**Kick-off: N scale goods locomotive**

Our customers run small home layouts and ask for a heavy goods engine that gets round tight curves. We need an electric 1:160 model of a German type: four coupled driving axles, outside valve gear that moves, and a three-axle tender. One curved track section goes in the box as a display base. Plan for 10,000 sets a year.

**Track and rolling stock**
- Curve of 194.6 mm radius, gauge 9.0 to 9.2 mm. Wheels to NEM 310, 7.4 to 7.6 mm back to back.
- Apart from the wheels, nothing closer than 0.5 mm to the rail top.
- Couples at both ends, by pushing, with N hook couplers whose noses are centred 4.2 mm above the rail.
- Buffers 11 mm apart and 6.5 mm above the rail.

**Performance**
- 12 V DC between the rails, speed and direction set by the controller, at most 0.2 A.
- Pulls 0.08 N on level track, forward and in reverse.
- Keeps running over a dead stretch of rail 40 mm long.

**Size and strength**
- At most 140 mm over the couplers on straight track, 24 mm wide and 30 mm above the rail.
- At most 80 g with the display track.
- A coupler survives a 2 N pull, a buffer a 5 N sideways knock.

**Use**
- Heated rooms, 10 to 35 °C, with damp summers.
- A repairer can renew whatever wears on the driving wheels without unsoldering or breaking a glued joint.

We are a model railway maker. Assembly is bench work by hand, with jigs, so no piece may need setting by eye once it is in place.

The designer's answer:

**1. What the brief really asks**

Three demands pull against each other. Grip wants weight and rubber on the wheels. Current collection wants bare metal on the rails, spread over more than 40 mm. The tight curve wants short, loose wheelbases. The loads are small: 0.08 N at the rail, 2 N on a coupler and 5 N across a buffer.

**2. The motor lies lengthwise in the firebox**

A bought 12 V, 1 W flat-can motor measures 15 x 10 x 8 mm.
- Across the engine, its 15 mm length can't fit a 10 mm wide firebox.
- In the tender, it would take the place of the ballast, and its shaft would cross a joint that swings about 16 degrees on the 194.6 mm curve.
- Lengthwise, the 8 mm width fits the firebox, and the rear of the can hides in the cab.

The boiler ahead of it can then be heavy zinc, over the driving wheels.

**3. Gears join the middle axles, rods reach the outer ones**

A single-start worm turns a 27-tooth wheel. Its 14-tooth pinion drives a 20-tooth gear on the third axle, and an idler carries the turn to the second. The reduction is 27 x 20/14 = 38.6. Rods couple axles one to two and three to four.

Driving the third axle alone would put the first one two rods away. Each rod can shift 0.1 mm either way on its two pins, which at a 1.7 mm crank is 3.4 degrees of slack either way per rod. With two geared axles, no wheel is more than one rod from a gear. Opposite cranks stand 90 degrees apart, so one side pulls while the other passes dead centre.

**4. Rubber on two driving axles, current from bare wheels**

Rubber on the fourth axle alone serves forward running only if the third doesn't sit lower and take its load. In reverse, the tooth forces press the geared axles down and take load off the fourth, so the third gets rubber too. The bands stand 0.03 mm proud of the treads.

That leaves two bare driving axles 10.2 mm apart, which a 40 mm dead stretch covers completely. The tender's outer axles therefore collect as well. On straight track the four axles stand at 0, 10.2, 56 and 86 mm, so at least two always stand on live rail. The tender's middle axle floats in a slot 0.2 mm deeper, which keeps the weight on the wheels that collect.

**5. Wheels that insulate**

Brass tyres carry the current, and nylon centres keep it off the axles. The metal valve gear joins both sides of the engine, so a rod touching a tyre on each side would short the rails. Crank bosses stand 0.3 mm outside the tyres to prevent that.

Driving wheels are 8 mm, with 9.4 mm flanges. At a 10.2 mm pitch that leaves 0.8 mm between flanges; 8.8 mm wheels would touch.

**6. Getting round the curve**

Over the 30.6 mm wheelbase, the middle axles stand (15.3² - 5.1²)/(2 x 194.6) = 0.53 mm off the line of the outer ones. At 9.0 mm gauge the flanges leave 0.4 mm, and 0.15 mm of axle play to each side adds 0.3 mm. All four axles can stay flanged.

**7. Valve gear in thin layers**

The rods are 0.3 mm nickel silver, in layers 0.4 mm apart. The stack ends at rivet heads 10.35 mm from the middle, or 10.5 mm with side play. Rods of 0.6 mm would pass the 24 mm limit. The cylinders only guide the crossheads, whose stroke is 3.4 mm. The radius rod is fixed in mid gear.

**8. Frame and body**

The zinc frame is 6 mm wide, between the wheel hubs. Its axle slots open downward, and an acetal keeper closes them. Nylon would swell in damp summers: growing 0.3 % between screws 34 mm apart, it could bow about 1.2 mm, with the rail top 1.4 mm below.

The frame's bulkhead has a 4.02 mm reamed hole. It passes the 3.8 mm worm and then centres the motor's 4 mm boss, so the mesh needs no setting. One screw through the dome holds the boiler and clamps the running board. The boiler stops 0.25 mm short of the frame's post, so the screw's force goes into the board.

**9. Making the pieces**

| Pieces | Process | What it asks of the shape |
|---|---|---|
| Boiler, frame, buffers, generator, tender weight | Zinc die casting; the larger ones drilled | Draft, cored insides |
| Cab, glazing, running board, cylinders, tender shell | Moulded polystyrene | Walls mostly near 1 mm, shallow relief |
| Keepers, couplers, drawbar, worm wheel, idler | Moulded acetal | Gates clear of thrust faces |
| Wheel centres, axle gears, tender frame | Moulded nylon | Centres moulded into their tyres |
| Tyres, worm, bell, rod spacers | Turned brass | One chucking |
| Axles, crankpins, rivets | Cold heading | Shoulders, small heads |
| Rods, links, bracket, ladders, pickups | Stamping | One thickness, webs no thinner than the sheet |

Bought: motor, screws, gear pins, rubber tyres and track. The suppressor board is etched, and the coupler springs are coiled.

**10. Order of assembly**

1. Mould the centres into the tyres. Press wheels and gears up to the axle shoulders in a quartering jig, and stretch on the rubber.
2. Pin the worm wheel into the frame. Lay in the geared axles with the idler, in a jig that pegs their cranks in line on both sides, and pin the idler.
3. Add the other axles, the drawbar and the front coupler. Screw on the keeper with its pickups and leads, and only then draw the jig's pegs out of the cranks. Fit the front coupling rods.
4. Rivet the valve gear to its bracket on the bench, and slide on the cylinders.
5. Bring the chassis up into the bracket, push the main crankpins home and screw in the rear ones.
6. Build the tender; its keeper shuts in the drawbar.
7. Lay on the running board. Fit the motor with its worm, then solder the board and leads.
8. Glue the cab and fittings to the boiler, with a jig holding the generator and ladders at their angle, and put in the body screw. Glue in the buffers and run the engine both ways.

**11. Check against the brief**

- **Length, width, height:** met. 123 mm over the couplers with the drawbar stretched, 21 mm, 27.1 mm, against 140, 24 and 30 mm.
- **Mass:** met, about 70 g with the track, of 80 g allowed.
- **Wheels and curve:** met. 7.5 mm back to back (7.4 to 7.6) and 9.1 mm gauge (9.0 to 9.2); 0.7 mm of sideways freedom against 0.53 mm needed by the engine and 0.56 mm by the tender.
- **Rail clearance:** met. The rail guards stand at 0.65 mm with the frame settled on its axles; the least allowed is 0.5 mm.
- **Coupler and buffer positions:** met. Noses 4.2 mm up, buffers 11 mm apart and 6.5 mm up.
- **Coupling by pushing:** to be tested on samples.
- **Supply:** met at rated load, 1 W / 12 V = 0.083 A of 0.2 A; the DC motor follows the controller's voltage and polarity. Stall current isn't shown; the motor's maker must state it.
- **Pull:** to be tested. The estimate is 0.16 N forward, falling to 0.09 N over the scatter of axle heights, and 0.12 N in reverse. It assumes friction of 0.2 for metal and 0.6 for rubber.
- **Dead stretch:** met by the axle positions; contact to be confirmed on samples.
- **Coupler, 2 N:** met by calculation. At the nose's far edge, the hook's 1 x 2 mm arm sees 2 N x 3 mm / 0.33 mm³ + 2 N / 2 mm² = 19 MPa, and the nose's root about 21 MPa. Acetal yields near 60 MPa.
- **Buffer, 5 N:** to be tested. The 1.1 mm zinc peg sees 5 N x 3 mm / 0.13 mm³ = 115 MPa, and zinc yields near 210 MPa. In a socket 1.8 mm deep, the polystyrene could reach about 35 MPa at its edge if the glue and shoulder carried nothing, which is too much for that plastic. So peg and socket go 3 mm deep: 5 N / 3.3 mm² + 6 x 5 N x 4.5 mm / 9.9 mm³ = 15 MPa, again without glue or shoulder, and polystyrene can take that pressure, as it yields near 20 MPa; whether the 0.6 mm wall round the socket holds is to be worked out and tested, and the wall thickened if it doesn't. The sockets end about 1 mm ahead of the cylinder covers.
- **Damp and temperature:** to be tested, above all the grip of nylon centres and gears on their axles.
- **Repair:** met for rubber and tyres; missed for the pickup fingers, which wear on the wheels' backs and have soldered leads. Those need a plug or clamp. For the fourth axle's rubber, unscrew the rear crankpins. For the third's, also draw out the main crankpins and take off the keeper. How often those pins can be refitted is to be tested. A worn brass tyre is renewed with its wheelset. The third and fourth come out downward once their crankpins and the keeper are off; the first two drop out together with their rods, whose front pins can't be unscrewed behind the valve gear.
- **No setting by eye:** met for the motor, wheels and rods, through shoulders, square seats and the motor's pilot. Met with jigs for the rest. The generator and ladders stand in round holes, so a gluing jig sets their angle. The geared axles could mesh a tooth out, which is 360/20 = 18 degrees and shifts a crank by 2 x 1.7 mm x sin 9° = 0.53 mm; the pegs that hold their cranks in line don't let that pass.
- **10,000 sets a year:** the processes suit it; bench hours per set have to be worked out.

Weak spots that stay open:
- Unloaded at 12 V the wheels turn at 20,000/38.6 = 518 rpm. That is 0.22 m/s, or about 125 km/h at scale, roughly twice what a goods engine did. A slower motor would mend it; the buyer has yet to be asked.
- The valve gear is the widest part and bends under a hard grip. Thicker rods within the 24 mm must be tried.
- Only wheel slip protects the gears, so a jam at full voltage can break a tooth. Either the teeth are shown to bear the stall torque, or the suppressor board gets a current limiter.
- Gate scars on hubs and gears must stay under 0.1 mm; the first shots will show.

design.py (build123d, millimetres) builds the pieces and their assembly, and ends with product, the parts list, where each made piece names the folder of its shop programs. Its other words: bodies: what moves as one, the first standing still; joins: how the copies of a body hold; joints: a tree, each at 0 in the pose drawn; stops: copies that meet at the end of a range; loops: pins that close a linkage; couples: gears, screws, belts and cables; springs: their two ends; cables: drawn only; order: each copy with the way it comes from, and how far; show: about six seconds of the product at work; yearly: how many are made in a year; spec: the ratings, loads, sizes and flows of such a product. Part 1 of 3:

FILE: design.py
import cmath
import math
import random

from build123d import *


# Engine and tender are drawn with z = 0 on the rail top and the front toward -x; the first driving axle is at x = 0.
SIDES = (-1, 1)  # left and right; the right side repeats the left, without ladders and generator
DRAFT = 1
CUT = Mode.SUBTRACT

# Track: a standard N scale curve, radius 194.6 by 30 degrees
GAUGE, CURVE_R, CURVE_FROM, CURVE_ANGLE = 9, 194.6, -7, 30
RAIL_H, SLEEPER_H, SLEEPER_L, SLEEPERS, JOINER_L = 1.9, 1.2, 15, 24, 9
RAIL_HEAD, WIDENING = 0.8, 0.1  # the curve's gauge lies in the middle of NEM 310's 9.0 to 9.2
RAIL_MID = (GAUGE + WIDENING + RAIL_HEAD) / 2
RUN_R, TENDER_ANGLE, RUN, LIFT = CURVE_R - 0.3, 16.3, 2.3, 5

# Wheels to NEM 310: 7.5 back to back, 2.2 wide, flanges 0.5 thick, treads coned
AXLE_PITCH, DRIVER_D, TENDER_WHEEL_D = 10.2, 8, 6.2
BACK, WHEEL_W, FLANGE, TYRE_T = 7.5 / 2, 2.2, 0.7, 0.6
FLANGE_ROOT, FLANGE_TIP, FLANGE_R, ROOT_R, CONE = 0.55, 0.35, 0.18, 0.15, 3
AXLE_D, AXLE_L, HUB_BACK, WEB_BACK, SPOKES, COUNTERWEIGHT = 1.5, 11.4, 0.6, 0.35, 16, 2
WHEEL_SEAT, GEAR_SEAT, SHOULDER_Y = 1.2, 1.6, BACK - HUB_BACK  # the axle's shoulders set the back to back
BOSS_Y = BACK + WHEEL_W + 0.3  # the crank's boss keeps the rods off the live tyre
AXLES = [k * AXLE_PITCH for k in range(4)]
AXLE_Z, MID_X = DRIVER_D / 2, 1.5 * AXLE_PITCH
TENDER_AXLES, TENDER_AXLE_Z = (-14.8, 1.4, 14.8), TENDER_WHEEL_D / 2
MIDDLE_RISE = 0.2  # the tender's middle axle floats in a deeper slot, so that the weight lies on the wheels that have wipers
RIB_H, RIB_Z, RIB_KEY = 0.2, (0.6, 1.05), 0.8  # rib in a tyre's bore, which the centre is moulded round, and its keyways
BAND_T, BAND_Z, BAND_PROUD = 0.25, (0.75, 1.85), 0.03  # rubber traction tyres stand proud of the treads, so that they take load
BARE, BANDED = (0, 1), (2, 3)  # the driven axle has traction tyres as well as the last, since its gears press it onto the rails in reverse
GATE_RECESS = 0.1
KNURL, PRESS, BOND = 0.04, 0.015, 0.02  # interference of a knurled shaft in nylon and of a plain one in metal, and a bonded seat's play

# Drive, 38.6 to 1; backlash and shift count in modules
MODULE, WORM_MODULE, BACKLASH, PRESSURE, PINION_SHIFT = 0.3, 0.25, 0.15, 20, 0.3
WHEEL_TEETH, PINION_TEETH, IDLER_TEETH, AXLE_TEETH = 27, 14, 16, 20
WORM_D, WORM_L, SHAFT_D, PIN_D, GEAR_BORE, HUB_D = 3.8, 4.2, 1, 1, 1.1, 2.8
LEAD, WHEEL_R, WORM_R = math.pi * WORM_MODULE, WORM_MODULE * WHEEL_TEETH / 2, WORM_D / 2 - WORM_MODULE
GEAR_Y, GEAR_W, GEAR_POCKET, WHEEL_Y, COLLAR_Y = 0.9, 1, 2.1, 0.6, -1.3
WHEEL_Z = AXLE_Z + MODULE * ((PINION_TEETH + AXLE_TEETH) / 2 + PINION_SHIFT)
IDLER_Z = AXLE_Z + math.sqrt((MODULE * (IDLER_TEETH + AXLE_TEETH) / 2) ** 2 - (AXLE_PITCH / 2) ** 2)
GEAR_PINS = [(AXLES[2], WHEEL_Z), (MID_X, IDLER_Z)]
MOTOR_Z = WHEEL_Z + WHEEL_R + WORM_R
MOTOR_X, MOTOR_L, MOTOR_D, MOTOR_W, MOTOR_HOLES = 26, 15, 10, 8, 3.3
MOTOR_BOSS_D, MOTOR_BOSS_L, MOTOR_SCREW_D, MOTOR_SCREW_L, BULKHEAD = 4, 0.5, 1.4, 3, 1.5
PILOT_D, MOTOR_SCREW_HOLE = MOTOR_BOSS_D + 0.02, MOTOR_SCREW_D + 0.1
BOARD_W, BOARD_H, BOARD_T, BOARD_UP = 10.4, 11.6, 0.8, 0.8
TAG_HOLES = [(0, s * MOTOR_HOLES - BOARD_UP) for s in SIDES]
LEAD_HOLES, TENDER_LEAD_HOLES, RELIEF_HOLES = ([(s * y, z) for s in SIDES] for y, z in ((3.9, -4.5), (3.9, 2), (3.2, 4.5)))

# Rods; each lies in a layer, counted outward from the middle of the engine
ROD_T, ROD_PLAY, FLUTE_W, FLUTE_H = 0.3, 0.1, 0.45, 0.1
COUPLING_Y, WASHER_T, LAYER = BOSS_Y + 0.05, 0.45, [7.8 + k * (ROD_T + ROD_PLAY) for k in range(5)]
CRANK_R, CRANK_ANGLE, RETURN_R, RETURN_LEAD = 1.7, 200, 2, 160
MAIN_L, UNION_L, LEVER_L, LINK_L, ECCENTRIC_L, PISTON_L = 18.4, 3.1, 6.1, 3.2, 11.1, 9.1
RETURN_L, RETURN_SET = cmath.polar(cmath.rect(RETURN_R, math.radians(RETURN_LEAD)) - CRANK_R)
PISTON_Z, DROP, LEVER_AT, LINK_AT = 4.2, 0.2 - 1.7j, -1 + 8.5j, 9.8 + 9j  # places in side view are x + zj
EYE_D, TAIL_D, SHOULDER_D, RIVET_HEAD = 1.7, 0.6, 0.8, 1.5
CRANKPIN_D, CRANKPIN_HEX, HEAD_H, CRANK_SQUARE, BLANK_SQUARE, COLLAR_D, SPACER_D = 1.4, 2, 0.5, 0.9, 0.85, 2, 2.3
CRANKPIN_THREAD, CRANKPIN_PITCH, CRANKPIN_DEPTH, MAIN_SHANK = 1, 0.25, 1.7, 1.15
LEADING_HEAD_H = 0.3  # low, so that crosshead and rivets pass outside it with all side play taken up
BRACKET_X, BRACKET_W, BRACKET_Z, BEND_R, BAR_Z, BAR_H = 7, 1.1, 9.6, 0.25, 5.85, 1.4
HOOK_R, HOOK_Z, HOOK_LEG, HOOK_X = 0.3, 2.2, 0.9, (-0.4, 1.7)  # the crosshead's hook over the slide bar

# Frame and keeper
FRAME_Y, FRAME_Z, FRAME_TOP, TAIL_END = 3, 2.7, 10.1, 45.5
KEEPER_T, KEEL_H, KEEL_Y = 0.9, 0.4, 1.75
KEEPER_Z = FRAME_Z - KEEPER_T
KEEL_Z = KEEPER_Z - KEEL_H
SCREW_D, SCREW_PITCH, SCREW_HOLE, SCREW_HEAD, SCREW_RIM = 1.6, 0.35, 1.8, 3, 0.25  # countersunk, ISO 7046 M1.6
SCREWS = {"Keeper screw": 4, "Tender screw": 10, "Body screw": 14}  # lengths
DRAWBAR_X, DRAWBAR_TOP, DRAWBAR_T, PIVOT_D, TENDER_PIVOT_D = 42.5, 4.5, 1.6, 3.2, 2.4
KEEPER_SCREWS = (-7.2, 26.8, DRAWBAR_X)
CYLINDER_X, CYLINDER_Y, CYLINDER_SIDE, BRIDGE_Z, GUIDE_D = (-9.5, -4.2), 7, 9.3, 8.3, 1

# Pickups: fingers on the backs of the driving wheels, and wipers on the treads of the tender's outer wheels
PICKUP_T, PICKUP_Y, PICKUP_W, PICKUP_L, STUD_D, STUD_HOLE = 0.12, 2.55, 0.7, 39, 0.7, 0.8
FINGER_Y, FINGER_L, FINGER_H, FINGER_SKEW, FINGER_R, FINGER_ROOT, FINGER_TOP = 3.05, 6.1, 0.45, 5.5, 0.25, -2, 0.75
PADDLE_W, PADDLE_TOP, RAMP_ANGLE, RAMP_L, DIMPLE_D, DIMPLE_H = 0.9, 1.15, 45, 0.25, 0.3, 0.1
STUDS = (-15.8, 0, 15.8)
WIPER_Y, WIPER_W, WIPER_STUD, WIPER_ROOT, WIPER_L, WIPER_R, WIPER_ANGLE, WIPER_FREE = 5.5, 0.8, 4, 5.2, 10.5, 1, 5, 3.5
LEAD_X, TENDER_LEAD_X = 35.8, -1.8

# N scale hook couplers, which mate with their own kind, and buffers 11 apart as in NEM 303; x counts inward from the mouth of the pocket
FRONT_X, POCKET_TOP, POCKET_L, SHANK_TOP, HOOK_TOP = -14.7, 5.8, 5, 4.9, 5.2
NOSE_X, NOSE_L, THROAT, LIP = -8, 1.5, 2.6, 0.4
HINGE_X, HINGE_Z, SPRING_Z, SPRING_D, SPRING_L, SPRING_WIRE = 1.4, 3.2, 4.7, 1.8, 3.2, 0.12
COUPLER_LIFT = math.degrees(math.acos((SHANK_TOP - HINGE_Z) / math.hypot(HINGE_X, POCKET_TOP - HINGE_Z)) - math.atan2(HINGE_X, POCKET_TOP - HINGE_Z))
BUFFER_Y, BUFFER_Z, BUFFER_L = 5.5, 6.5, 3
BUFFER_HOLE, BUFFER_PEG, BUFFER_DEPTH = 1.2, 1.1, 3
PEG_D, PEG_FIT, PEG_L = 1, 0.95, 1.2  # hole and peg of the fittings that are glued in

# Running board, boiler and cab
BOARD_Y, DECK_Z, DECK_Y, DROP_X, SHELF_Z = 8.8, 11, 8.4, -11.3, 7.7
BOILER_Z, SMOKEBOX_R, BARREL_R, SMOKEBOX_X, FIREBOX_X, FIREBOX_Y = 16.5, 5.6, 5.2, (-12, -3), 24, 5
ROOM_TOP, DOOR_Z, DOOR_R = 20.2, 15.6, 4.2
CHIMNEY_X, CHIMNEY_TOP, CHIMNEY_BORE = -9.1, 27.1, 1.9
DOME_X, DOME_TOP, DOME_D, DOME_ROUND = 13.4, 25.6, 5.6, 1.2
POST_TOP, POST_D, POST_THREAD, KEEPER_THREAD = 15.3, 3.8, 4.2, 3.5
BELL_AT, GENERATOR_AT, SANDBOX_OFFSET = (-5.2, 0, 22.3), (-5.6, -2.5, 21.8), 6.9
BELL_D, BELL_H, BELL_ROUND = 2.2, 2.8, 1.5
BANDS, RAIL_Z = (3.2, 8.8, 16.8, 22.8), 18.3
LADDERS, LADDER_Y, LADDER_W, LADDER_H, LADDER_R, LADDER_LEAN, LADDER_TOP, RUNG_PITCH = (6.7, 20.1), -6.7, 1.9, 5, 0.6, 55, 1.35, 1.35
CAB_X, CAB_END, ROOF_END, CAB_Y, FLOOR_Z, WALL = 36.5, 48.7, 55.5, 9.3, 9.1, 0.9
EAVE_Z, ROOF_TOP, ROOF_R, CAB_DRAFT = 21.7, 25.6, 14, 0.9
WINDOW_X, WINDOW_Z, WINDOW_W, WINDOW_H, WINDOW_PITCH = 43, 19.1, 3.3, 4, 4.1

# Tender, about the middle of its wheelbase
TANK_X, TANK_Y, TANK_Z, TANK_TOP, TENDER_END = (-17.5, 20.4), 8.9, 8.1, 16.6, 23.6
BUNKER_X, BUNKER_Y, BUNKER_TOP, SLOPE_END, SLOPE_Z = (-19.2, 11.5), 6.6, 21, -8, 17.6
TANK_WALL, SOLE_Y, STEP_END, TENDER_PIVOT, SEAMS = 1, 7.3, 21.8, -19.8, (-8.5, 0.5, 7.5)
SOLE_Z = TANK_Z - TANK_WALL
TENDER_SCREWS, CATCHES, CATCH_Y, CATCH_W, BARB, WEIGHT_H = (-10.5, 10.5), (-6.7, 8.1), 4.6, 3, 0.4, 5.8


def block(xs, ys, zs, taper=0, r=0, mode=Mode.ADD):
    """A rectangle drawn at the first z and extruded to the second; one number for ys is a half width."""
    y0, y1 = ys if isinstance(ys, tuple) else (-ys, ys)
    with BuildSketch(Plane(((xs[0] + xs[1]) / 2, (y0 + y1) / 2, zs[0]))) as plan:
        RectangleRounded(abs(xs[1] - xs[0]), abs(y1 - y0), r) if r else Rectangle(abs(xs[1] - xs[0]), abs(y1 - y0))
    return extrude(plan.sketch, zs[1] - zs[0], taper=taper, mode=mode)


def prism(plane, corners, start, end, mode=Mode.ADD):
    """A polygon extruded between two offsets of a plane."""
    with BuildSketch(plane.offset(start)) as outline:
        Polygon(*corners, align=None)
    return extrude(outline.sketch, end - start, dir=plane.z_dir, mode=mode)


def turned(profile, place=Location(), mode=Mode.ADD):
    """A revolve of (radius, z) corners; a third number rounds the corner."""
    with BuildSketch(Plane.XZ) as half:
        Polygon(*[p[:2] for p in profile], align=None)
        for r, z, radius in (p for p in profile if len(p) == 3):
            fillet(half.vertices().sort_by_distance((r, z, 0))[0], radius)
    solid = place * revolve(half.sketch, mode=Mode.PRIVATE)
    return solid if mode == Mode.PRIVATE else add(solid, mode=mode)


def rod(d, start, end, taper=0, mode=Mode.ADD):
    """A round boss or hole from one point to another."""
    way = Vector(end) - Vector(start)
    return turned([(0, 0), (d / 2, 0), (d / 2 - way.length * math.tan(math.radians(taper)), way.length), (0, way.length)], Plane(start, z_dir=way).location, mode)


def ring(r0, r1, zs, mode=Mode.ADD):
    turned([(r0, zs[0]), (r1, zs[0]), (r1, zs[1]), (r0, zs[1])], mode=mode)


def strokes(width, *paths):
    """Round-ended strokes along polylines, in the sketch at hand."""
    for path in paths:
        for a, b in zip(path, path[1:]):
            SlotCenterPoint((Vector(a) + Vector(b)) / 2, b, width)


def ribs(width, *paths):
    """Square-ended strokes along polylines, in the sketch at hand."""
    steps = [(complex(*a), complex(*b)) for path in paths for a, b in zip(path, path[1:])]
    add([Pos((a + b).real / 2, (a + b).imag / 2) * Rectangle(abs(b - a) + width / 2, width, math.degrees(cmath.phase(b - a)), mode=Mode.PRIVATE) for a, b in steps])


def discs(d, *centres, mode=Mode.ADD):
    with Locations(*centres):
        Circle(d / 2, mode=mode)


def bolt_heads(d, half_width, *centres):
    """Hexagon heads on both sides, at places in side view."""
    with BuildSketch(Plane.XZ) as heads:
        with Locations(*centres):
            RegularPolygon(d / 2, 6)
    return extrude(heads.sketch, half_width, both=True, mode=Mode.PRIVATE).solids()


def both(half_outline):
    """A half outline and its mirror image about the first axis."""
    return [*half_outline, *[(u, -v) for u, v in reversed(half_outline) if v]]


def screw_hole(place, depth):
    """Clearance and countersink for a screw whose head's top is the place's origin."""
    r, head = SCREW_HOLE / 2, SCREW_HEAD / 2 + 0.05
    turned([(0, 0), (head, 0), (head, 0.05 - SCREW_RIM), (r, r - SCREW_HEAD / 2 - SCREW_RIM), (r, -depth), (0, -depth)], place, CUT)


def studs(places, z, staked):
    """Under a face at z; each is staked hot over a pickup."""
    head, high = 1.2, 0.25
    proud = (PICKUP_T * STUD_HOLE**2 + high * head**2) / STUD_D**2
    for x, y in places:
        for d, top, length in ((STUD_HOLE, z, PICKUP_T), (head, z - PICKUP_T, high)) if staked else ((STUD_D, z, proud),):
            rod(d, (x, y, top), (x, y, top - length))


def from_below(x):
    return Pos(x, 0, KEEL_Z) * Rot(180, 0, 0)


# ---------------------------------------------------------------- body

BODY_SCREW = Pos(DOME_X, 0, DOME_TOP + SCREW_RIM)  # its bright rim stands out of the dome


def boiler_room():
    with BuildPart() as room:
        block((-10.4, FIREBOX_X + 2), FRAME_Y + 0.15, (DECK_Z, ROOM_TOP), DRAFT)
        chamfer(room.edges().group_by(Axis.Z)[-1].filter_by(Axis.X), 1)
        with BuildPart(mode=Mode.PRIVATE) as firebox:
            block((FIREBOX_X + 0.8, CAB_X + 3), MOTOR_W / 2 + 0.25, (DECK_Z, ROOM_TOP), DRAFT)
            chamfer(firebox.edges().group_by(Axis.Z)[-1].filter_by(Axis.X), 2.1)
        add(firebox)
        # the boss stays clear of the frame's post, so that the body screw clamps the running board; the rib keeps the motor down in a fall
        rod(POST_D + 0.4, (DOME_X, 0, ROOM_TOP), (DOME_X, 0, POST_TOP + 0.25), 2, CUT)
        block((CAB_X - 2.5, CAB_X - 1), FIREBOX_Y, (ROOM_TOP, MOTOR_Z + MOTOR_D / 2 + 0.15), 2, mode=CUT)
    return room.part


def boiler_pipes():
    """Handrail and pipes in low relief: radius beneath, height, width, paths in side view."""
    front, joint = SMOKEBOX_X
    for r, height, width, paths in (
        (SMOKEBOX_R, 0.3, 0.3, [[(front + 1.1, RAIL_Z), (joint - 0.3, RAIL_Z)], [(-5.3, 12.4), (-5.3, 13.9), (-4.8, 14.4), (-4.3, 13.9), (-4.3, 12.4)], [(-6.6, 21), (-4.2, 21)], [(-9.6, 21), (-8.6, 21)]]),
        (SMOKEBOX_R, 0.15, 0.25, [[(-10.9, 17.6), (-10.9, 15.3), (-10.5, 15), (-9, 15.1), (-8.2, 15.9)]]),
        (BARREL_R, 0.4, 0.3, [[(joint, RAIL_Z), (CAB_X - 0.2, RAIL_Z)]]),
        (BARREL_R, 0.28, 0.4, [[(-2.3, 13), (-2.3, 20.4)], [(13.9, 20.9), (15.3, 20.6), (16, 19.4), (16.2, 17), (17.5, 16.5), (19, 16.5)], [(8, 13.2), (8, 21)], [(22, 13.2), (22, 21)]]),
        (BARREL_R, 0.2, 0.3, [[(-1.7, 20.8), (7.4, 20.8)], [(2.4, 13), (2.6, 15.6), (4.2, 15.8), (4.6, 18.9), (5.4, 19.6), (CAB_X - 0.2, 19.6)], [(21.2, 16.3), (30.8, 15.9), (32, 14.2), (34, 13.8)]]),
        (BARREL_R, 0.1, 0.25, [[(-1.3, 13), (-1.3, 15.4), (-0.7, 16), (0.6, 16)], [(-0.7, 13), (-0.7, 15.1), (0.6, 15.4)], *[[(9.4, z), (15.6, z)] for z in (15.7, 16.2, 16.7)], [(10.8, 15.4), (10.8, 17)], [(23.4, 16.8), (31.4, 16.8)]]),
    ):
        with BuildPart() as relief:
            with BuildSketch(Plane.XZ):
                ribs(width, *paths)
            extrude(amount=DECK_Y, both=True)
            rod(2 * (r + height), (front, 0, BOILER_Z), (CAB_X, 0, BOILER_Z), mode=Mode.INTERSECT)
        yield from relief.solids()


def boiler_front():
    front = SMOKEBOX_X[0]
    door = Plane((front, 0, DOOR_Z), (0, -1, 0), (-1, 0, 0))
    with BuildPart() as face:
        # door with handwheel, dogs, hinge, lamp iron and number plate
        turned([(0, 0), (DOOR_R, 0), (DOOR_R, 0.15), (DOOR_R - 1.6, 0.55, 8), (0.85, 0.6), (0.85, 1.2), (0.55, 1.2), (0.55, 0.9), (0.25, 0.9), (0.25, 1.3), (0, 1.3)], door.location)
        with BuildSketch(door):
            with PolarLocations(DOOR_R - 0.2, 7, 45, 315):
                Rectangle(0.9, 0.45)
            ribs(0.5, [(DOOR_R + 0.3, -1.8), (DOOR_R + 0.3, 1.8)], *[[(3, s * 1.4), (DOOR_R + 0.3, s * 1.4)] for s in SIDES])
        extrude(amount=0.65)
        with BuildSketch(door):
            with Locations((0, -2)):
                Rectangle(4.2, 1.2)
            ribs(0.4, [(0, 1.9), (0, 2.5)])
        extrude(amount=0.8)
        # lower foot plate with the lanterns
        block((front, DROP_X), DECK_Y, (SHELF_Z, DECK_Z))
        block((FRONT_X + 0.6, front), DECK_Y, (SHELF_Z, SHELF_Z + 0.65))
        for s in SIDES:
            block((front - 0.9, front), (s * 4, s * 5.8), (SHELF_Z, 10.4))
            turned([(0, 0), (0.7, 0), (0.7, 0.15), (0.5, 0.15), (0.45, 0.03), (0, 0.25)], Pos(front - 0.9, s * 4.9, 9.4) * Rot(0, -90, 0))
        rod(0.7, (front, 0, 9.6), (front - 0.5, 0, 9.6))
    return face.solids()


def boiler_top():
    with BuildPart() as sandbox:
        block((-2.1, 2.1), 2, (20.5, 24), r=0.7)
        block((-2.2, 2.2), 2.1, (24, 24.3), r=0.8)
        block((-1.1, 1.1), 2.3, (22.7, 23))
        for s in SIDES:
            block((s * 0.3, s * 0.9), 2.6, (20.5, 22.4))
    with BuildPart() as top:
        # chimney, steam dome with its valve pad, seats for the fittings, safety valve and whistle
        turned([(0, 21), (2.1, 21), (2.1, 21.9), (1.6, 22.3), (1.6, 25.1), (1.72, 25.2), (1.72, 25.4), (1.62, 25.5), (1.65, 26.8), (1.75, 26.9), (1.75, CHIMNEY_TOP), (0, CHIMNEY_TOP)], Pos(CHIMNEY_X, 0))
        turned([(0, 20.4), (DOME_D / 2, 20.4), (DOME_D / 2, DOME_TOP, DOME_ROUND), (0, DOME_TOP)], Pos(DOME_X, 0))
        block((DOME_X - 1.2, DOME_X + 0.8), DOME_D / 2 + 0.1, (20.5, 23.1))
        for x, y, z in (BELL_AT, GENERATOR_AT):
            block((x - 0.9, x + 0.9), (y - 0.9, 0.9), (20.5, z))
        block((32.6, 35.2), 0.8, (21, 23.6))
        rod(1.4, (33.9, 0, 23.6), (33.9, 0, 25.2), 5)
        rod(0.9, (33.9, 0, 24.6), (34.7, 0, 26.4), 4)
        add([Pos(DOME_X + s * SANDBOX_OFFSET, 0) * sandbox.part for s in SIDES])
    return top.solids()

def make_boiler(drilled=True):
    front, joint = SMOKEBOX_X
    bands = lambda r, xs: [p for x in xs for p in ((r, x - 0.2), (r + 0.12, x - 0.2), (r + 0.12, x + 0.2), (r, x + 0.2))]
    with BuildPart() as boiler:
        turned([(0, front), (SMOKEBOX_R, front), *bands(SMOKEBOX_R, (front + 0.6, joint - 0.7)), (SMOKEBOX_R, joint), (BARREL_R, joint),
                *bands(BARREL_R, (*BANDS, CAB_X - 0.7)), (BARREL_R, CAB_X + WALL), (0, CAB_X + WALL)], Pos(0, 0, BOILER_Z) * Rot(0, 90, 0))
        block((front, joint), SMOKEBOX_R, (DECK_Z, DECK_Z - 1), mode=CUT)
        block((FIREBOX_X, CAB_X + WALL), FIREBOX_Y, (DECK_Z, BOILER_Z))
        # saddles, steam pipes, and the foot plate, which falls away to the sides
        for xs, y in (((front, joint - 0.3), 4.3), ((DOME_X - 2.4, DOME_X + 2), 3.9), ((DOME_X - 0.4, DOME_X + 0.6), 5), ((5.5, 6.5), 5)):
            block(xs, y, (DECK_Z, 13.4))
        prism(Plane.YZ, [(-7, DECK_Z), (7, DECK_Z), (6.1, 15.2), (5, 15.7), (-5, 15.7), (-6.1, 15.2)], -8.5, -6.3)
        prism(Plane.YZ, [(-DECK_Y, DECK_Z), (DECK_Y, DECK_Z), (DECK_Y, DECK_Z + 0.62), (0, DECK_Z + 0.77), (-DECK_Y, DECK_Z + 0.62)], front, CAB_X)
        # ashpan rod, feed valve, cocks, washout cover and plugs
        block((28.35, 28.65), FIREBOX_Y + 0.12, (DECK_Z, 14.6))
        valves = [rod(d, (x, -y, z), (x, y, z), mode=Mode.PRIVATE) for x, z, d, y in ((0.8, 16.9, 1.3, 6.1), (DOME_X - 0.3, 21.2, 1.1, 3.5), (FIREBOX_X + 0.5, 12.9, 1.9, FIREBOX_Y + 0.25))]
        plugs = [*bolt_heads(0.8, 6.4, (0.8, 16.9)), *bolt_heads(0.8, 5.7, (1.3, 15.5), (2.6, 15.6)), *bolt_heads(0.8, 4.9, (6.5, 19.6)), *bolt_heads(0.6, 5.3, (28.5, 14.9)),
                 *bolt_heads(0.55, 4.95, *[(26.4 + 1.6 * k, 19) for k in range(6)])]
        add([*valves, *plugs, *boiler_pipes(), *boiler_front(), *boiler_top()])
        holes = [rod(d, at, Vector(at) - (0, 0, depth), mode=Mode.PRIVATE) for at, d, depth in boiler_holes() if drilled]
        add([boiler_room(), *holes], mode=CUT)
        if drilled:
            screw_hole(BODY_SCREW, DOME_TOP - POST_TOP)
    return boiler.part


def boiler_holes():
    """Mouth, diameter and depth of the plain holes that are drilled from above."""
    return [((CHIMNEY_X, 0, CHIMNEY_TOP), CHIMNEY_BORE, 4), (BELL_AT, PEG_D, PEG_L + 0.1), (GENERATOR_AT, PEG_D, PEG_L + 0.1),
            *[((x, LADDER_Y, DECK_Z + 0.7), 0.7, 1) for x in LADDERS]]


def make_bell():
    peg, r, knob = PEG_FIT / 2, BELL_D / 2, 0.2
    shoulder = BELL_H - knob - math.sqrt(BELL_ROUND**2 - (BELL_ROUND - r + knob) ** 2)
    with BuildPart() as bell:
        with BuildSketch(Plane.XZ):
            with BuildLine():
                Polyline((knob, BELL_H - knob), (knob, BELL_H), (0, BELL_H), (0, -PEG_L), (peg, -PEG_L), (peg, 0), (r, 0), (r, shoulder))
                RadiusArc((r, shoulder), (knob, BELL_H - knob), -BELL_ROUND)
            make_face()
        revolve()
    return bell.part


def make_generator():
    with BuildPart() as generator:
        turned([(0, -2.2), (0.2, -2.2), (0.3, -1.8), (0.65, -1.7), (0.65, 0.8), (0.75, 0.9), (0.75, 1.6), (0.5, 1.9), (0.45, 2.6), (0, 2.6)], Pos(0, 0, 0.8) * Rot(0, 90, 0))
        with BuildSketch(Plane.XZ):
            strokes(0.5, [(2.4, 0.9), (3.1, 0.8), (3.3, 0.3)])
        extrude(amount=0.3, both=True)
        block((-0.7, 0.7), 0.55, (0, 0.6))
        rod(PEG_FIT, (0, 0, 0), (0, 0, -PEG_L))
    return generator.part


def ladder_flat(top):
    with BuildSketch() as flat:
        Polygon(*both([(-0.6, 0.25), (0, 0.25), (0, LADDER_W / 2), (top, LADDER_W / 2), (top, LADDER_W / 2 - ROD_T), (ROD_T + 3 * RUNG_PITCH, LADDER_W / 2 - ROD_T)]), align=None)
        with Locations(*[(ROD_T / 2 + (k + 0.5) * RUNG_PITCH, 0) for k in range(3)]):
            RectangleRounded(RUNG_PITCH - ROD_T, LADDER_W - 2 * ROD_T, 0.15, mode=CUT)
    return flat.sketch


def flange(plane, radius, t, angle, leg, width):
    """A bend and its leg: the strip arrives along the plane's x with its inner face on y = 0, turns toward +y, and is `width` wide along z."""
    with BuildSketch() as section:
        discs(2 * (radius + t), (0, radius))
        discs(2 * radius, (0, radius), mode=CUT)
        Polygon((0, radius), *[Vector(0, radius) + Vector(0, -9).rotate(Axis.Z, angle * k / 3) for k in range(4)], align=None, mode=Mode.INTERSECT)
        if leg:
            with Locations(Pos(0, radius) * Rot(0, 0, angle) * Pos(leg / 2, -radius - t / 2)):
                Rectangle(leg, t)
    add(plane.location * extrude(section.sketch, width, dir=(0, 0, 1), mode=Mode.PRIVATE))


def make_ladder():
    with BuildPart() as ladder:
        extrude(ladder_flat(LADDER_H), ROD_T, dir=(0, 0, 1))
        for y in (LADDER_W / 2, ROD_T - LADDER_W / 2):
            flange(Plane((LADDER_H, y, ROD_T), (1, 0, 0), (0, -1, 0)), LADDER_R, ROD_T, LADDER_LEAN, LADDER_TOP, ROD_T)
    return ladder.part


def cab_room():
    with BuildPart() as room:
        block((CAB_X + WALL, ROOF_END + 5), CAB_Y - WALL, (FLOOR_Z, ROOF_TOP), CAB_DRAFT)
        with BuildSketch(Plane.YZ):
            discs(2 * (ROOF_R - WALL), (0, ROOF_TOP - ROOF_R))
        extrude(amount=ROOF_END + 5, mode=Mode.INTERSECT)
    return room.part


def make_cab():
    waist = 16.2
    with BuildPart() as cab:
        prism(Plane.YZ, [(v, u) for u, v in both([(FLOOR_Z, CAB_Y), (waist, CAB_Y), (EAVE_Z, CAB_Y - 0.15)])], CAB_X, CAB_END)
        with BuildSketch(Plane.YZ.offset(CAB_X - 0.2)):
            discs(2 * ROOF_R, (0, ROOF_TOP - ROOF_R))
            with Locations((0, EAVE_Z)):
                Rectangle(2 * CAB_Y + 0.3, 5, align=(Align.CENTER, Align.MIN), mode=Mode.INTERSECT)
        extrude(amount=ROOF_END - CAB_X + 0.2)
        # roof hooks, beading, window frames, plates and rivets
        for x in (CAB_X + 2, CAB_END + 0.5):
            for s in SIDES:
                rod(0.7, (x, s * 6, 23.6), (x, s * 6, 24.6), 5)
        with BuildSketch(Plane.XZ):
            ribs(0.3, [(CAB_X + 0.3, waist), (CAB_END - 0.3, waist)], [(CAB_END - 0.5, FLOOR_Z + 1.2), (CAB_END - 0.5, EAVE_Z - 0.5)])
            with Locations((WINDOW_X, WINDOW_Z)):
                RectangleRounded(WINDOW_PITCH + WINDOW_W + 0.6, WINDOW_H + 0.6, 0.4)
            with Locations((WINDOW_X, 12.8)):
                Rectangle(4.8, 1.3)
            with Locations((WINDOW_X, 15)):
                Rectangle(3.6, 0.5)
            with Locations((WINDOW_X - 0.5, FLOOR_Z + 0.5), (WINDOW_X - 0.5, waist - 0.5)), GridLocations(0.9, 0, 12, 1):
                RegularPolygon(0.15, 6)
        extrude(amount=CAB_Y + 0.1, both=True)
        with BuildSketch(Plane.YZ.offset(CAB_X)):
            with Locations(*[(s * 7, 19.5) for s in SIDES]):
                SlotOverall(4.2, 2.4, 90)
                SlotOverall(3.6, 1.8, 90, mode=CUT)
            with Locations(*[(s * 3.4, 23) for s in SIDES]):
                RectangleRounded(2.4, 1.5, 0.4)
                RectangleRounded(1.9, 1, 0.2, mode=CUT)
        extrude(amount=-0.2)
        add(cab_room(), mode=CUT)
        with BuildSketch(Plane.XZ):
            with Locations(*[(WINDOW_X + s * WINDOW_PITCH / 2, WINDOW_Z) for s in SIDES]):
                RectangleRounded(WINDOW_W, WINDOW_H, 0.3)
        extrude(amount=CAB_Y + 1, both=True, mode=CUT)
        # arch over the firebox
        rod(2 * BARREL_R + 0.12, (CAB_X - 1, 0, BOILER_Z), (CAB_X + 2, 0, BOILER_Z), mode=CUT)
        block((CAB_X - 1, CAB_X + 2), FIREBOX_Y + 0.06, (FLOOR_Z, BOILER_Z), mode=CUT)
    return cab.part


def make_glazing():
    with BuildPart() as glazing:  # two panes on a plate that is glued inside the cab
        Box(WINDOW_PITCH + WINDOW_W + 1, WINDOW_H + 0.8, 0.8, align=(Align.CENTER, Align.CENTER, Align.MAX))
        with BuildSketch():
            with GridLocations(WINDOW_PITCH, 0, 2, 1):
                RectangleRounded(WINDOW_W - 0.2, WINDOW_H - 0.2, 0.3)
        extrude(amount=0.5)
    return glazing.part


def buffer_holes(x, way):
    for s in SIDES:
        rod(BUFFER_HOLE, (x, s * BUFFER_Y, BUFFER_Z), (x + way * (BUFFER_DEPTH + 0.15), s * BUFFER_Y, BUFFER_Z), mode=CUT)


def make_running_board():
    floor = FLOOR_Z - WALL
    with BuildPart() as board:
        block((DROP_X, CAB_X), BOARD_Y, (FRAME_TOP, DECK_Z))
        block((DROP_X, DROP_X + WALL), BOARD_Y, (SHELF_Z, FRAME_TOP))
        block((FRONT_X, DROP_X + WALL), 4.8, (SHELF_Z - WALL, SHELF_Z))
        # buffer beam with its riveted lip
        block((FRONT_X, FRONT_X + 1.4), BUFFER_Y, (POCKET_TOP, SHELF_Z))
        block((FRONT_X - 0.3, FRONT_X + 0.6), DECK_Y, (SHELF_Z - 0.3, SHELF_Z + 0.6))
        with BuildSketch(Plane.YZ.offset(FRONT_X - 0.3)):
            with Locations((0, SHELF_Z)), GridLocations(1.4, 0, 11, 1):
                RegularPolygon(0.15, 6)
        extrude(amount=-0.1)
        for s in SIDES:
            block((FRONT_X, FRONT_X + BUFFER_DEPTH + 0.8), (s * (BUFFER_Y - 1.2), s * (BUFFER_Y + 1.2)), (BUFFER_Z - 1.2, SHELF_Z))
        buffer_holes(FRONT_X, 1)
        block((BRACKET_X - 1, BRACKET_X + 1), FRAME_Y, (BRACKET_Z + ROD_T, FRAME_TOP))  # holds the motion bracket down
        # cab floor, with brake cylinders and steps
        block((CAB_X - WALL, CAB_X), 5.4, (floor, FRAME_TOP))
        block((CAB_X, CAB_END - 0.7), CAB_Y, (floor, FLOOR_Z))
        for s in SIDES:
            block((CAB_X + 2, CAB_END - 1.2), (s * (CAB_Y - WALL - 1), s * (CAB_Y - WALL - 0.1)), (FLOOR_Z, FLOOR_Z + 0.8), DRAFT)  # backs the cab's side against a grip
            turned([(0, 2.9), (0.4, 2.9), (0.45, 4.2), (1.3, 4.7), (1.3, 5.2), (1.4, 5.3), (1.45, floor), (0, floor)], Pos(CAB_X + 2.2, s * 4.7))
            with BuildSketch(Plane.XZ.offset(-s * (CAB_Y - 0.6))):
                Polygon((CAB_X, floor), (CAB_X, floor - 2), (CAB_X + 6.8, floor - 2), (CAB_X + 6.8, floor - 1.6), (CAB_X + 6.2, floor - 1.6), (CAB_X + 7.4, floor), align=None)
                for x in (CAB_X + 1.6, CAB_X + 4):
                    Polygon((x, floor - 1.4), (x + 1.5, floor - 1.4), (x + 2.4, floor - 0.2), (x + 0.9, floor - 0.2), align=None, mode=CUT)
            extrude(amount=WALL / 2, both=True)
        # openings for the frame's towers, the motor and its leads
        block((DOME_X - 2.2, MOTOR_X), FRAME_Y + 0.05, (floor, DECK_Z), mode=CUT)
        block((MOTOR_X - 1, CAB_X), MOTOR_W / 2 + 0.1, (floor, DECK_Z), mode=CUT)
        block((CAB_X, CAB_X + 2.2), 2.4, (floor, FLOOR_Z), mode=CUT)
        rod(1.2, (BRACKET_X, 0, BRACKET_Z), (BRACKET_X, 0, DECK_Z), mode=CUT)
    return board.part


def make_buffer():
    with BuildPart() as buffer:
        r = BUFFER_PEG / 2
        turned([(0, -BUFFER_DEPTH), (r - 0.1, -BUFFER_DEPTH), (r, 0.2 - BUFFER_DEPTH), (r, 0), (0.8, 0), (0.8, 2), (0.6, 2.1), (0.6, BUFFER_L - 0.45), (1.35, BUFFER_L - 0.45), (1.35, BUFFER_L - 0.2), (0.5, BUFFER_L), (0, BUFFER_L)])
    return buffer.part


# ---------------------------------------------------------------- chassis


def coupler_pocket():
    """Open downward and at the mouth, x = 0."""
    with BuildPart() as pocket:
        block((-1, HINGE_X), 1.15, (FRAME_Z - 1, POCKET_TOP))
        block((HINGE_X - 0.4, HINGE_X + 1.7), 2, (FRAME_Z - 1, POCKET_TOP))
        block((HINGE_X, POCKET_L), SPRING_D / 2 + 0.1, (FRAME_Z - 1, POCKET_TOP))
    return pocket.part


def coupler_bed():
    """The keeper's ledge under the coupler's shank, and its rib behind the tail and under the spring."""
    with BuildPart() as bed:
        block((0, HINGE_X - 0.55), 1.05, (FRAME_Z, HINGE_Z))
        block((HINGE_X + 0.9, POCKET_L - 0.2), 0.45, (FRAME_Z, 3.6))
    return bed.part


def axle_slots(xs, z):
    with BuildSketch(Plane.XZ) as slots:
        strokes(AXLE_D + 0.1, *[[(x, z), (x, 0)] for x in xs])
    extrude(slots.sketch, FRAME_Y + 0.1, both=True, mode=CUT)


def frame_pockets():
    """Cored from below, for the gears and for the leads with their slack."""
    with BuildPart() as pockets:
        block((-4.4, MOTOR_X - 1.2), GEAR_POCKET + 0.1, (FRAME_Z, 8.7), DRAFT, 0.5)
        block((28.8, DRAWBAR_X - 3.8), 2, (FRAME_Z, 7.1), DRAFT, 0.5)
        block((CAB_X + 0.3, CAB_X + 1.9), 1.8, (7.1, FLOOR_Z - WALL), DRAFT, 0.5)
        add(Pos(FRONT_X, 0) * coupler_pocket())
    return pockets.part


def frame_well():
    """Cored from above, for worm and worm wheel."""
    with BuildPart() as well:
        block((DOME_X + 2.7, MOTOR_X - BULKHEAD + 0.05), GEAR_POCKET + 0.2, (ROOM_TOP, 8.7), DRAFT)
    return well.part


def make_frame(drilled=True):
    x0, x1 = CYLINDER_X
    floor, face, top = FLOOR_Z - WALL, MOTOR_X - BULKHEAD, MOTOR_Z + 4.8
    with BuildPart() as frame:
        prism(Plane.XZ, [(FRONT_X, FRAME_Z), (DRAWBAR_X - 2.8, FRAME_Z), (DRAWBAR_X - 2.8, DRAWBAR_TOP), (TAIL_END, DRAWBAR_TOP), (TAIL_END, floor), (CAB_X - 0.1, floor), (CAB_X - 0.1, FRAME_TOP),
                         (BRACKET_X + 1.3, FRAME_TOP), (BRACKET_X + 1.3, BRACKET_Z), (BRACKET_X - 1.3, BRACKET_Z), (BRACKET_X - 1.3, FRAME_TOP), (x1 - 0.6, FRAME_TOP), (x1 - 0.6, BRIDGE_Z),
                         (x0 - 0.1, BRIDGE_Z), (x0 - 0.1, FRAME_TOP), (DROP_X + WALL + 0.05, FRAME_TOP), (DROP_X + WALL + 0.05, SHELF_Z - WALL), (FRONT_X + 1.45, SHELF_Z - WALL), (FRONT_X + 1.45, POCKET_TOP - 0.1), (FRONT_X, POCKET_TOP - 0.1)], -FRAME_Y, FRAME_Y)
        # the well's walls rise as gussets to the motor's bulkhead
        prism(Plane.XZ, [(DOME_X + 2, FRAME_TOP), (MOTOR_X, FRAME_TOP), (MOTOR_X, top), (face - 0.1, top), (face - 0.1, MOTOR_Z + 2.5), (AXLES[2], 12.4), (DOME_X + 2, 12.4)], 0.05 - FRAME_Y, FRAME_Y - 0.05)
        chamfer(frame.edges().group_by(Axis.Z)[-1].filter_by(Axis.X), 0.9)
        block((MOTOR_X, MOTOR_X + 1), FRAME_Y, (FRAME_TOP, MOTOR_Z - MOTOR_D / 2 - 0.2), mode=CUT)
        rod(POST_D, (DOME_X, 0, FRAME_TOP), (DOME_X, 0, POST_TOP))
        rod(1, (BRACKET_X, 0, BRACKET_Z), (BRACKET_X, 0, FRAME_TOP + 0.4))
        rod(PIVOT_D, (DRAWBAR_X, 0, DRAWBAR_TOP), (DRAWBAR_X, 0, FRAME_Z))
        add([frame_pockets(), frame_well()], mode=CUT)
        axle_slots(AXLES, AXLE_Z)
        rod(MOTOR_D + 0.1, (MOTOR_X, 0, MOTOR_Z), (CAB_X, 0, MOTOR_Z), mode=CUT)  # motor saddle
        if drilled:
            for d, z in ((PILOT_D, MOTOR_Z), (MOTOR_SCREW_HOLE, MOTOR_Z + MOTOR_HOLES)):  # the reamed pilot passes the worm and holds the motor's boss
                rod(d, (face - 0.1, 0, z), (MOTOR_X, 0, z), mode=CUT)
            for x, z in GEAR_PINS:
                rod(PIN_D - PRESS, (x, -FRAME_Y, z), (x, FRAME_Y, z), mode=CUT)
            for x in KEEPER_SCREWS:
                rod(SCREW_D, (x, 0, FRAME_Z), (x, 0, FRAME_Z + KEEPER_THREAD), mode=CUT)
            rod(SCREW_D, (DOME_X, 0, POST_TOP), (DOME_X, 0, POST_TOP - POST_THREAD), mode=CUT)
    return frame.part


def make_keeper(staked=True):
    with BuildPart() as keeper:
        prism(Plane.XZ, [(FRONT_X, FRAME_Z), (FRONT_X, FRAME_Z - 0.5), (FRONT_X + 2, KEEPER_Z), (DRAWBAR_X, KEEPER_Z), (DRAWBAR_X, FRAME_Z)], -FRAME_Y, FRAME_Y)
        rod(2 * FRAME_Y, (DRAWBAR_X, 0, KEEPER_Z), (DRAWBAR_X, 0, FRAME_Z))
        block((-11.3, -9.8), 5.3, (KEEPER_Z, FRAME_Z))
        add(Pos(FRONT_X, 0) * coupler_bed())
        # the keel takes the screws' heads and parts the pickups
        block((KEEPER_SCREWS[0] - 2.2, DRAWBAR_X + 2.2), KEEL_Y, (KEEPER_Z, KEEL_Z), r=1.5)
        for x in KEEPER_SCREWS:
            rod(SCREW_HEAD + 1.2, (x, 0, KEEPER_Z), (x, 0, KEEL_Z))
            screw_hole(from_below(x), FRAME_Z - KEEL_Z)
        studs([(MID_X + u, s * PICKUP_Y) for u in STUDS for s in SIDES], KEEPER_Z, staked)
        for s in SIDES:
            prism(Plane.XZ, [(-11.3, KEEPER_Z), (-10.8, 0.7), (-10.1, 0.7), (-9.8, KEEPER_Z)], s * 4.4, s * 5.3)  # rail guard
            for x in AXLES:
                block((x - 0.7, x + 0.7), (s * (GEAR_POCKET + 0.15), s * FRAME_Y), (FRAME_Z, AXLE_Z - AXLE_D / 2 - 0.1))
            rod(1, (LEAD_X, s * 1.5, KEEL_Z), (LEAD_X, s * 1.5, FRAME_Z), mode=CUT)
        for x in AXLES[1:3]:
            block((x - 3.3, x + 3.3), (GEAR_Y - 0.25, GEAR_POCKET + 0.1), (KEEL_Z, FRAME_Z), mode=CUT)
            rod(HUB_D + 0.5, (x, COLLAR_Y - 0.3, AXLE_Z), (x, GEAR_Y, AXLE_Z), mode=CUT)
    return keeper.part


def finger_places():
    """Where each finger leaves the flat of the strip: x along the finger, y outward."""
    return [Pos(x - MID_X + FINGER_ROOT, FINGER_Y - PICKUP_Y) * Rot(0, 0, FINGER_SKEW) for x in AXLES]


def strip_flat(length, width, holes):
    with BuildSketch() as flat:
        Rectangle(length, width)
        discs(STUD_HOLE + 0.55, *[(x, 0) for x in holes])
        discs(STUD_HOLE, *[(x, 0) for x in holes], mode=CUT)
    return flat.sketch


def pickup_spine():
    with BuildSketch() as spine:
        add(strip_flat(PICKUP_L, PICKUP_W, STUDS))
        with Locations(*finger_places()):
            Rectangle(1, 0.6, align=(Align.CENTER, Align.MAX))
    return spine.sketch


def finger_outline(start, ramp=0):
    """Arm and paddle; start is where the root's bend ends."""
    low, top, tip, x = start + FINGER_TOP - FINGER_H - FINGER_R, start + FINGER_TOP - FINGER_R, start + PADDLE_TOP - FINGER_R + ramp, FINGER_L - PADDLE_W
    return [(-0.5, 0), (0.5, 0), (0.5, low), (FINGER_L, low), (FINGER_L, tip), (x, tip), (x, top), (-0.5, top)]


DIMPLE_AT = (FINGER_L - PADDLE_W / 2, (FINGER_TOP - FINGER_H + PADDLE_TOP) / 2 - FINGER_R)

def make_pickup():
    with BuildPart() as finger:  # the ramp leads it in behind the flange; the dimple is drawn 0.3 into the tyre's back, and presses with 0.05 N
        prism(Plane.XY, finger_outline(0), 0, -PICKUP_T)
        flange(Plane((FINGER_L - PADDLE_W, PADDLE_TOP - FINGER_R, 0), (0, 1, 0), (1, 0, 0)), FINGER_R, PICKUP_T, RAMP_ANGLE, RAMP_L, PADDLE_W)
        for z, mode in ((-PICKUP_T, Mode.ADD), (0, CUT)):
            rod(DIMPLE_D + 2 * DIMPLE_H, (*DIMPLE_AT, z), (*DIMPLE_AT, z - DIMPLE_H), 45, mode)
    with BuildPart() as pickup:
        extrude(pickup_spine(), -PICKUP_T, dir=(0, 0, 1))
        for place in finger_places():
            flange(Plane(place * Plane((-0.5, 0, 0), (0, 1, 0), (1, 0, 0)).location), FINGER_R, PICKUP_T, 90, 0, 1)
            add(place * Pos(0, FINGER_R, FINGER_R) * Rot(90, 0, 0) * finger.part)
    return pickup.part


def make_cylinders():
    x0, x1 = CYLINDER_X
    inner, side = FRAME_Y + 0.1, CYLINDER_SIDE
    with BuildPart() as cylinders:
        with BuildSketch(Plane.YZ.offset(x1)):
            Polygon((inner, 1.9), (side, 1.9), (side, 8.3), (CYLINDER_Y, 8.3), (CYLINDER_Y, FRAME_TOP), (0, FRAME_TOP), (0, BRIDGE_Z), (inner, BRIDGE_Z), align=None)
            for corner, r in (((side, 1.9), 1.2), ((side, 8.3), 0.9), ((inner, 1.9), 1.2)):
                fillet(vertices().sort_by_distance((*corner, 0))[0], r)
            mirror(about=Plane.YZ)
        extrude(amount=x1 - x0, dir=(-1, 0, 0), taper=0.6)
        block((x1 - 0.7, x1), 4.5, (0, FRAME_TOP), mode=CUT)  # room for the first flanges
        for s in SIDES:
            y, guide = s * CYLINDER_Y, s * (LAYER[1] + ROD_T / 2)
            turned([(0, 0), (1.85, 0), (1.85, 0.25), (1, 0.35), (0.5, 0.9), (0.45, 1.2), (0, 1.2)], Pos(x0, y, PISTON_Z - 0.2) * Rot(0, -90, 0))
            turned([(0, 0), (0.9, 0), (0.9, 0.25), (0.4, 0.5), (0.35, 1.1), (0, 1.1)], Pos(x0, s * 7.6, 7.1) * Rot(0, -90, 0))
            rod(1, (x1, s * 7.6, 7.3), (x1 + 0.9, s * 7.6, 7.3))
            rod(1.3, ((x0 + x1) / 2, s * (side - 0.5), 6.4), ((x0 + x1) / 2, s * (side + 0.1), 6.4))
            for x, z in ((x0 + 0.6, 9.6), (x1 - 1.5, 9.6), (x1 - 1.5, 8.8)):  # lugs on the steam chest
                block((x, x + 0.9), (s * (CYLINDER_Y - 0.2), s * (CYLINDER_Y + 0.08)), (z, z + 0.3))
            with BuildSketch(Plane.XZ.offset(-s * (side - 0.2))):  # bolts of the cladding
                with Locations(((x0 + x1) / 2, 7.45)), GridLocations(1, 0, 5, 1):
                    RegularPolygon(0.17, 6)
            extrude(amount=0.25, both=True)
            rod(GUIDE_D, (x1, guide, PISTON_Z), (x0 + 0.3, guide, PISTON_Z), mode=CUT)
            rod(GUIDE_D, (x1, s * (LAYER[0] + ROD_T / 2), BAR_Z), (x1 - 1.8, s * (LAYER[0] + ROD_T / 2), BAR_Z), mode=CUT)
            with BuildSketch(Plane.YZ.offset(x1)):  # cored from behind
                with Locations((s * 5.1, 5.1)):
                    RectangleRounded(2.2, 4.4, 0.6)
            extrude(amount=x0 - x1 + 1, taper=DRAFT, mode=CUT)
    return cylinders.part


def make_coupler():
    """About its hinge, with the hook toward -x. The spring presses the flat tail on the pocket's front wall, which holds it level."""
    top, back, heel = HOOK_TOP - HINGE_Z, NOSE_X + NOSE_L, NOSE_X + NOSE_L + THROAT
    with BuildPart() as coupler:
        with BuildSketch(Plane.XZ):
            Circle(0.4)
            Polygon((-0.4, 0), (0.4, 0), (0.4, 2.5), (-0.4, 2.5), align=None)
        extrude(amount=1.9, both=True)
        rod(1, (0, 0, SPRING_Z - HINGE_Z), (0.85, 0, SPRING_Z - HINGE_Z), 8)
        block((-3, 0), 0.8, (0, SHANK_TOP - HINGE_Z))
        prism(Plane.XY, [(-3, -0.8), (-3, 2.6), (NOSE_X + 0.4, 2.6), (NOSE_X + 0.4, 1.6), (heel, 1.6), (heel, -0.8)], 0, top)
        prism(Plane.XZ, [(back, -0.3), (back, top), (back - 0.2, top), (NOSE_X, top / 2), (back - 0.2, -0.3)], -1.6, 0.9)  # nose
        block((back, back + LIP), (-0.9, -0.4), (-0.3, top))  # catches the other hook's lip, so that they can't slide apart in a curve
        prism(Plane.XZ, [(-3, -0.4), (-3, top), (-3.3, top), (heel - 0.2, 0), (heel - 0.2, -0.4)], 0.8, 2.4)  # horn, facing the other hook's arm
        rod(0.8, (-3.5, 0, 0), (-3.5, 0, -2.2), 2)
    return coupler.part


def make_spring():
    with BuildPart() as spring:
        ring(SPRING_D / 2 - SPRING_WIRE, SPRING_D / 2, (0, SPRING_L))
    return spring.part


def make_drawbar():
    with BuildPart() as drawbar:  # its eyes turn on a post of each frame
        with BuildSketch():
            strokes(2.2, [(0, 0), (DRAWBAR_L, 0)])
            for d, x in ((PIVOT_D, 0), (TENDER_PIVOT_D, DRAWBAR_L)):
                discs(d + 1.9, (x, 0))
                discs(d + 0.2, (x, 0), mode=CUT)
        extrude(amount=DRAWBAR_T)
    return drawbar.part


# ---------------------------------------------------------------- wheels and drive; z points outward from the back of a wheel


def gate_recess(z):
    """In the end of a hub at z, so that the gate's scar lies below the thrust face."""
    block((-HUB_D / 2, 0), 0.35, (z, z + GATE_RECESS), mode=CUT)


def tyre_profile(d):
    """The cone has the nominal diameter over the rail's inner edge."""
    r, bore = d / 2, d / 2 - TYRE_T
    tread = lambda z: r - (z - GAUGE / 2 + BACK) * math.tan(math.radians(CONE))
    return [(bore, 0), (r + FLANGE, 0, FLANGE_R), (r + FLANGE, FLANGE_TIP, FLANGE_R), (tread(FLANGE_ROOT), FLANGE_ROOT, ROOT_R), (tread(WHEEL_W - 0.1), WHEEL_W - 0.1), (tread(WHEEL_W) - 0.1, WHEEL_W), (bore, WHEEL_W)]


GROOVE_R = DRIVER_D / 2 + BAND_PROUD - BAND_T


def make_tyre(d=DRIVER_D, grooved=False):
    bore = d / 2 - TYRE_T
    with BuildPart() as tyre:
        turned(tyre_profile(d))
        ring(bore - RIB_H, bore, RIB_Z)
        if d == DRIVER_D:
            block((0.05 - bore, bore - 0.05), RIB_KEY / 2, RIB_Z, mode=CUT)
        if grooved:
            ring(GROOVE_R, d / 2 + 0.1, BAND_Z, CUT)
    return tyre.part


def make_traction_tyre():
    with BuildPart() as band:
        ring(GROOVE_R - 0.02, GROOVE_R + BAND_T, BAND_Z)
    return band.part


def make_centre(d=DRIVER_D, weight=0, drilled=True):
    """The main wheel, which has the counterweight, takes a square crankpin; the other driving wheels are tapped."""
    r, web, face, boss = d / 2 - TYRE_T, 1.45, WHEEL_W - 0.1, BOSS_Y - BACK
    with BuildPart() as centre:
        turned([(0, -HUB_BACK), (1.2, -HUB_BACK), (1.25, WEB_BACK), (r, WEB_BACK), (r, face), (r - 0.3, face), (r - 0.35, web), (1.3, web), (1.25, WHEEL_W), (0, WHEEL_W)])
        with BuildSketch(Plane.XY.offset(web)):
            with PolarLocations(r / 2 + 0.3, SPOKES if d == DRIVER_D else 10):
                Rectangle(r - 0.9, 0.3)
            if weight:
                with BuildSketch(mode=Mode.PRIVATE) as segment:
                    Circle(r - 0.1)
                    split(bisect_by=Plane.YZ.offset(weight - r), keep=Keep.BOTTOM)
                add(segment)
        extrude(amount=face - web - 0.1)
        if d == DRIVER_D:
            rod(2.1, (CRANK_R, 0, web), (CRANK_R, 0, boss))
            if weight:
                half = (CRANK_SQUARE - KNURL) / 2
                block((CRANK_R - half, CRANK_R + half), half, (WEB_BACK, boss), mode=CUT)
            elif drilled:
                rod(CRANKPIN_THREAD, (CRANK_R, 0, 0), (CRANK_R, 0, boss), mode=CUT)
        rod(WHEEL_SEAT - KNURL, (0, 0, -HUB_BACK), (0, 0, WHEEL_W + 0.1), mode=CUT)
        gate_recess(-HUB_BACK)
        add(make_tyre(d), mode=CUT)
    return centre.part


def axle_profile(geared=False):
    """Each seat is larger than what its wheel or gear passes on the way, and ends at a shoulder."""
    r, seat, gear, end = AXLE_D / 2, WHEEL_SEAT / 2, GEAR_SEAT / 2, AXLE_L / 2
    journal = [(r, SHOULDER_Y), (seat, SHOULDER_Y), (seat, end - 0.25), (seat - 0.1, end), (0, end)]
    middle = [(r, COLLAR_Y - 0.5), (gear + 0.3, COLLAR_Y - 0.5), (gear + 0.3, COLLAR_Y), (gear, COLLAR_Y), (gear, GEAR_Y + GEAR_W - 0.1), (r, GEAR_Y + GEAR_W + 0.1)]
    return [*[(u, -z) for u, z in reversed(journal)], *middle * geared, *journal]


def make_axle(geared=False):
    with BuildPart() as axle:  # its seats are knurled
        turned(axle_profile(geared))
    return axle.part


def teeth(count, module=MODULE, shift=0):
    """The corners of involute teeth, the first on +x."""
    pitch, alpha = module * count / 2, math.radians(PRESSURE)
    base, root, tip = pitch * math.cos(alpha), pitch + (shift - 1.25) * module, pitch + (shift + 1) * module
    involute = lambda r: math.tan(math.acos(min(base / r, 1))) - math.acos(min(base / r, 1))
    half = lambda r: (math.pi / 2 + 2 * shift * math.tan(alpha) - BACKLASH) / count + involute(pitch) - involute(r)
    radii = [root, *[max(base, root + 0.05) + (tip - max(base, root + 0.05)) * k / 3 for k in range(4)]]
    flank = [(r, -half(r)) for r in radii] + [(r, half(r)) for r in reversed(radii)]
    return [(r * math.cos(a + k * math.tau / count), r * math.sin(a + k * math.tau / count)) for k in range(count) for r, a in flank]
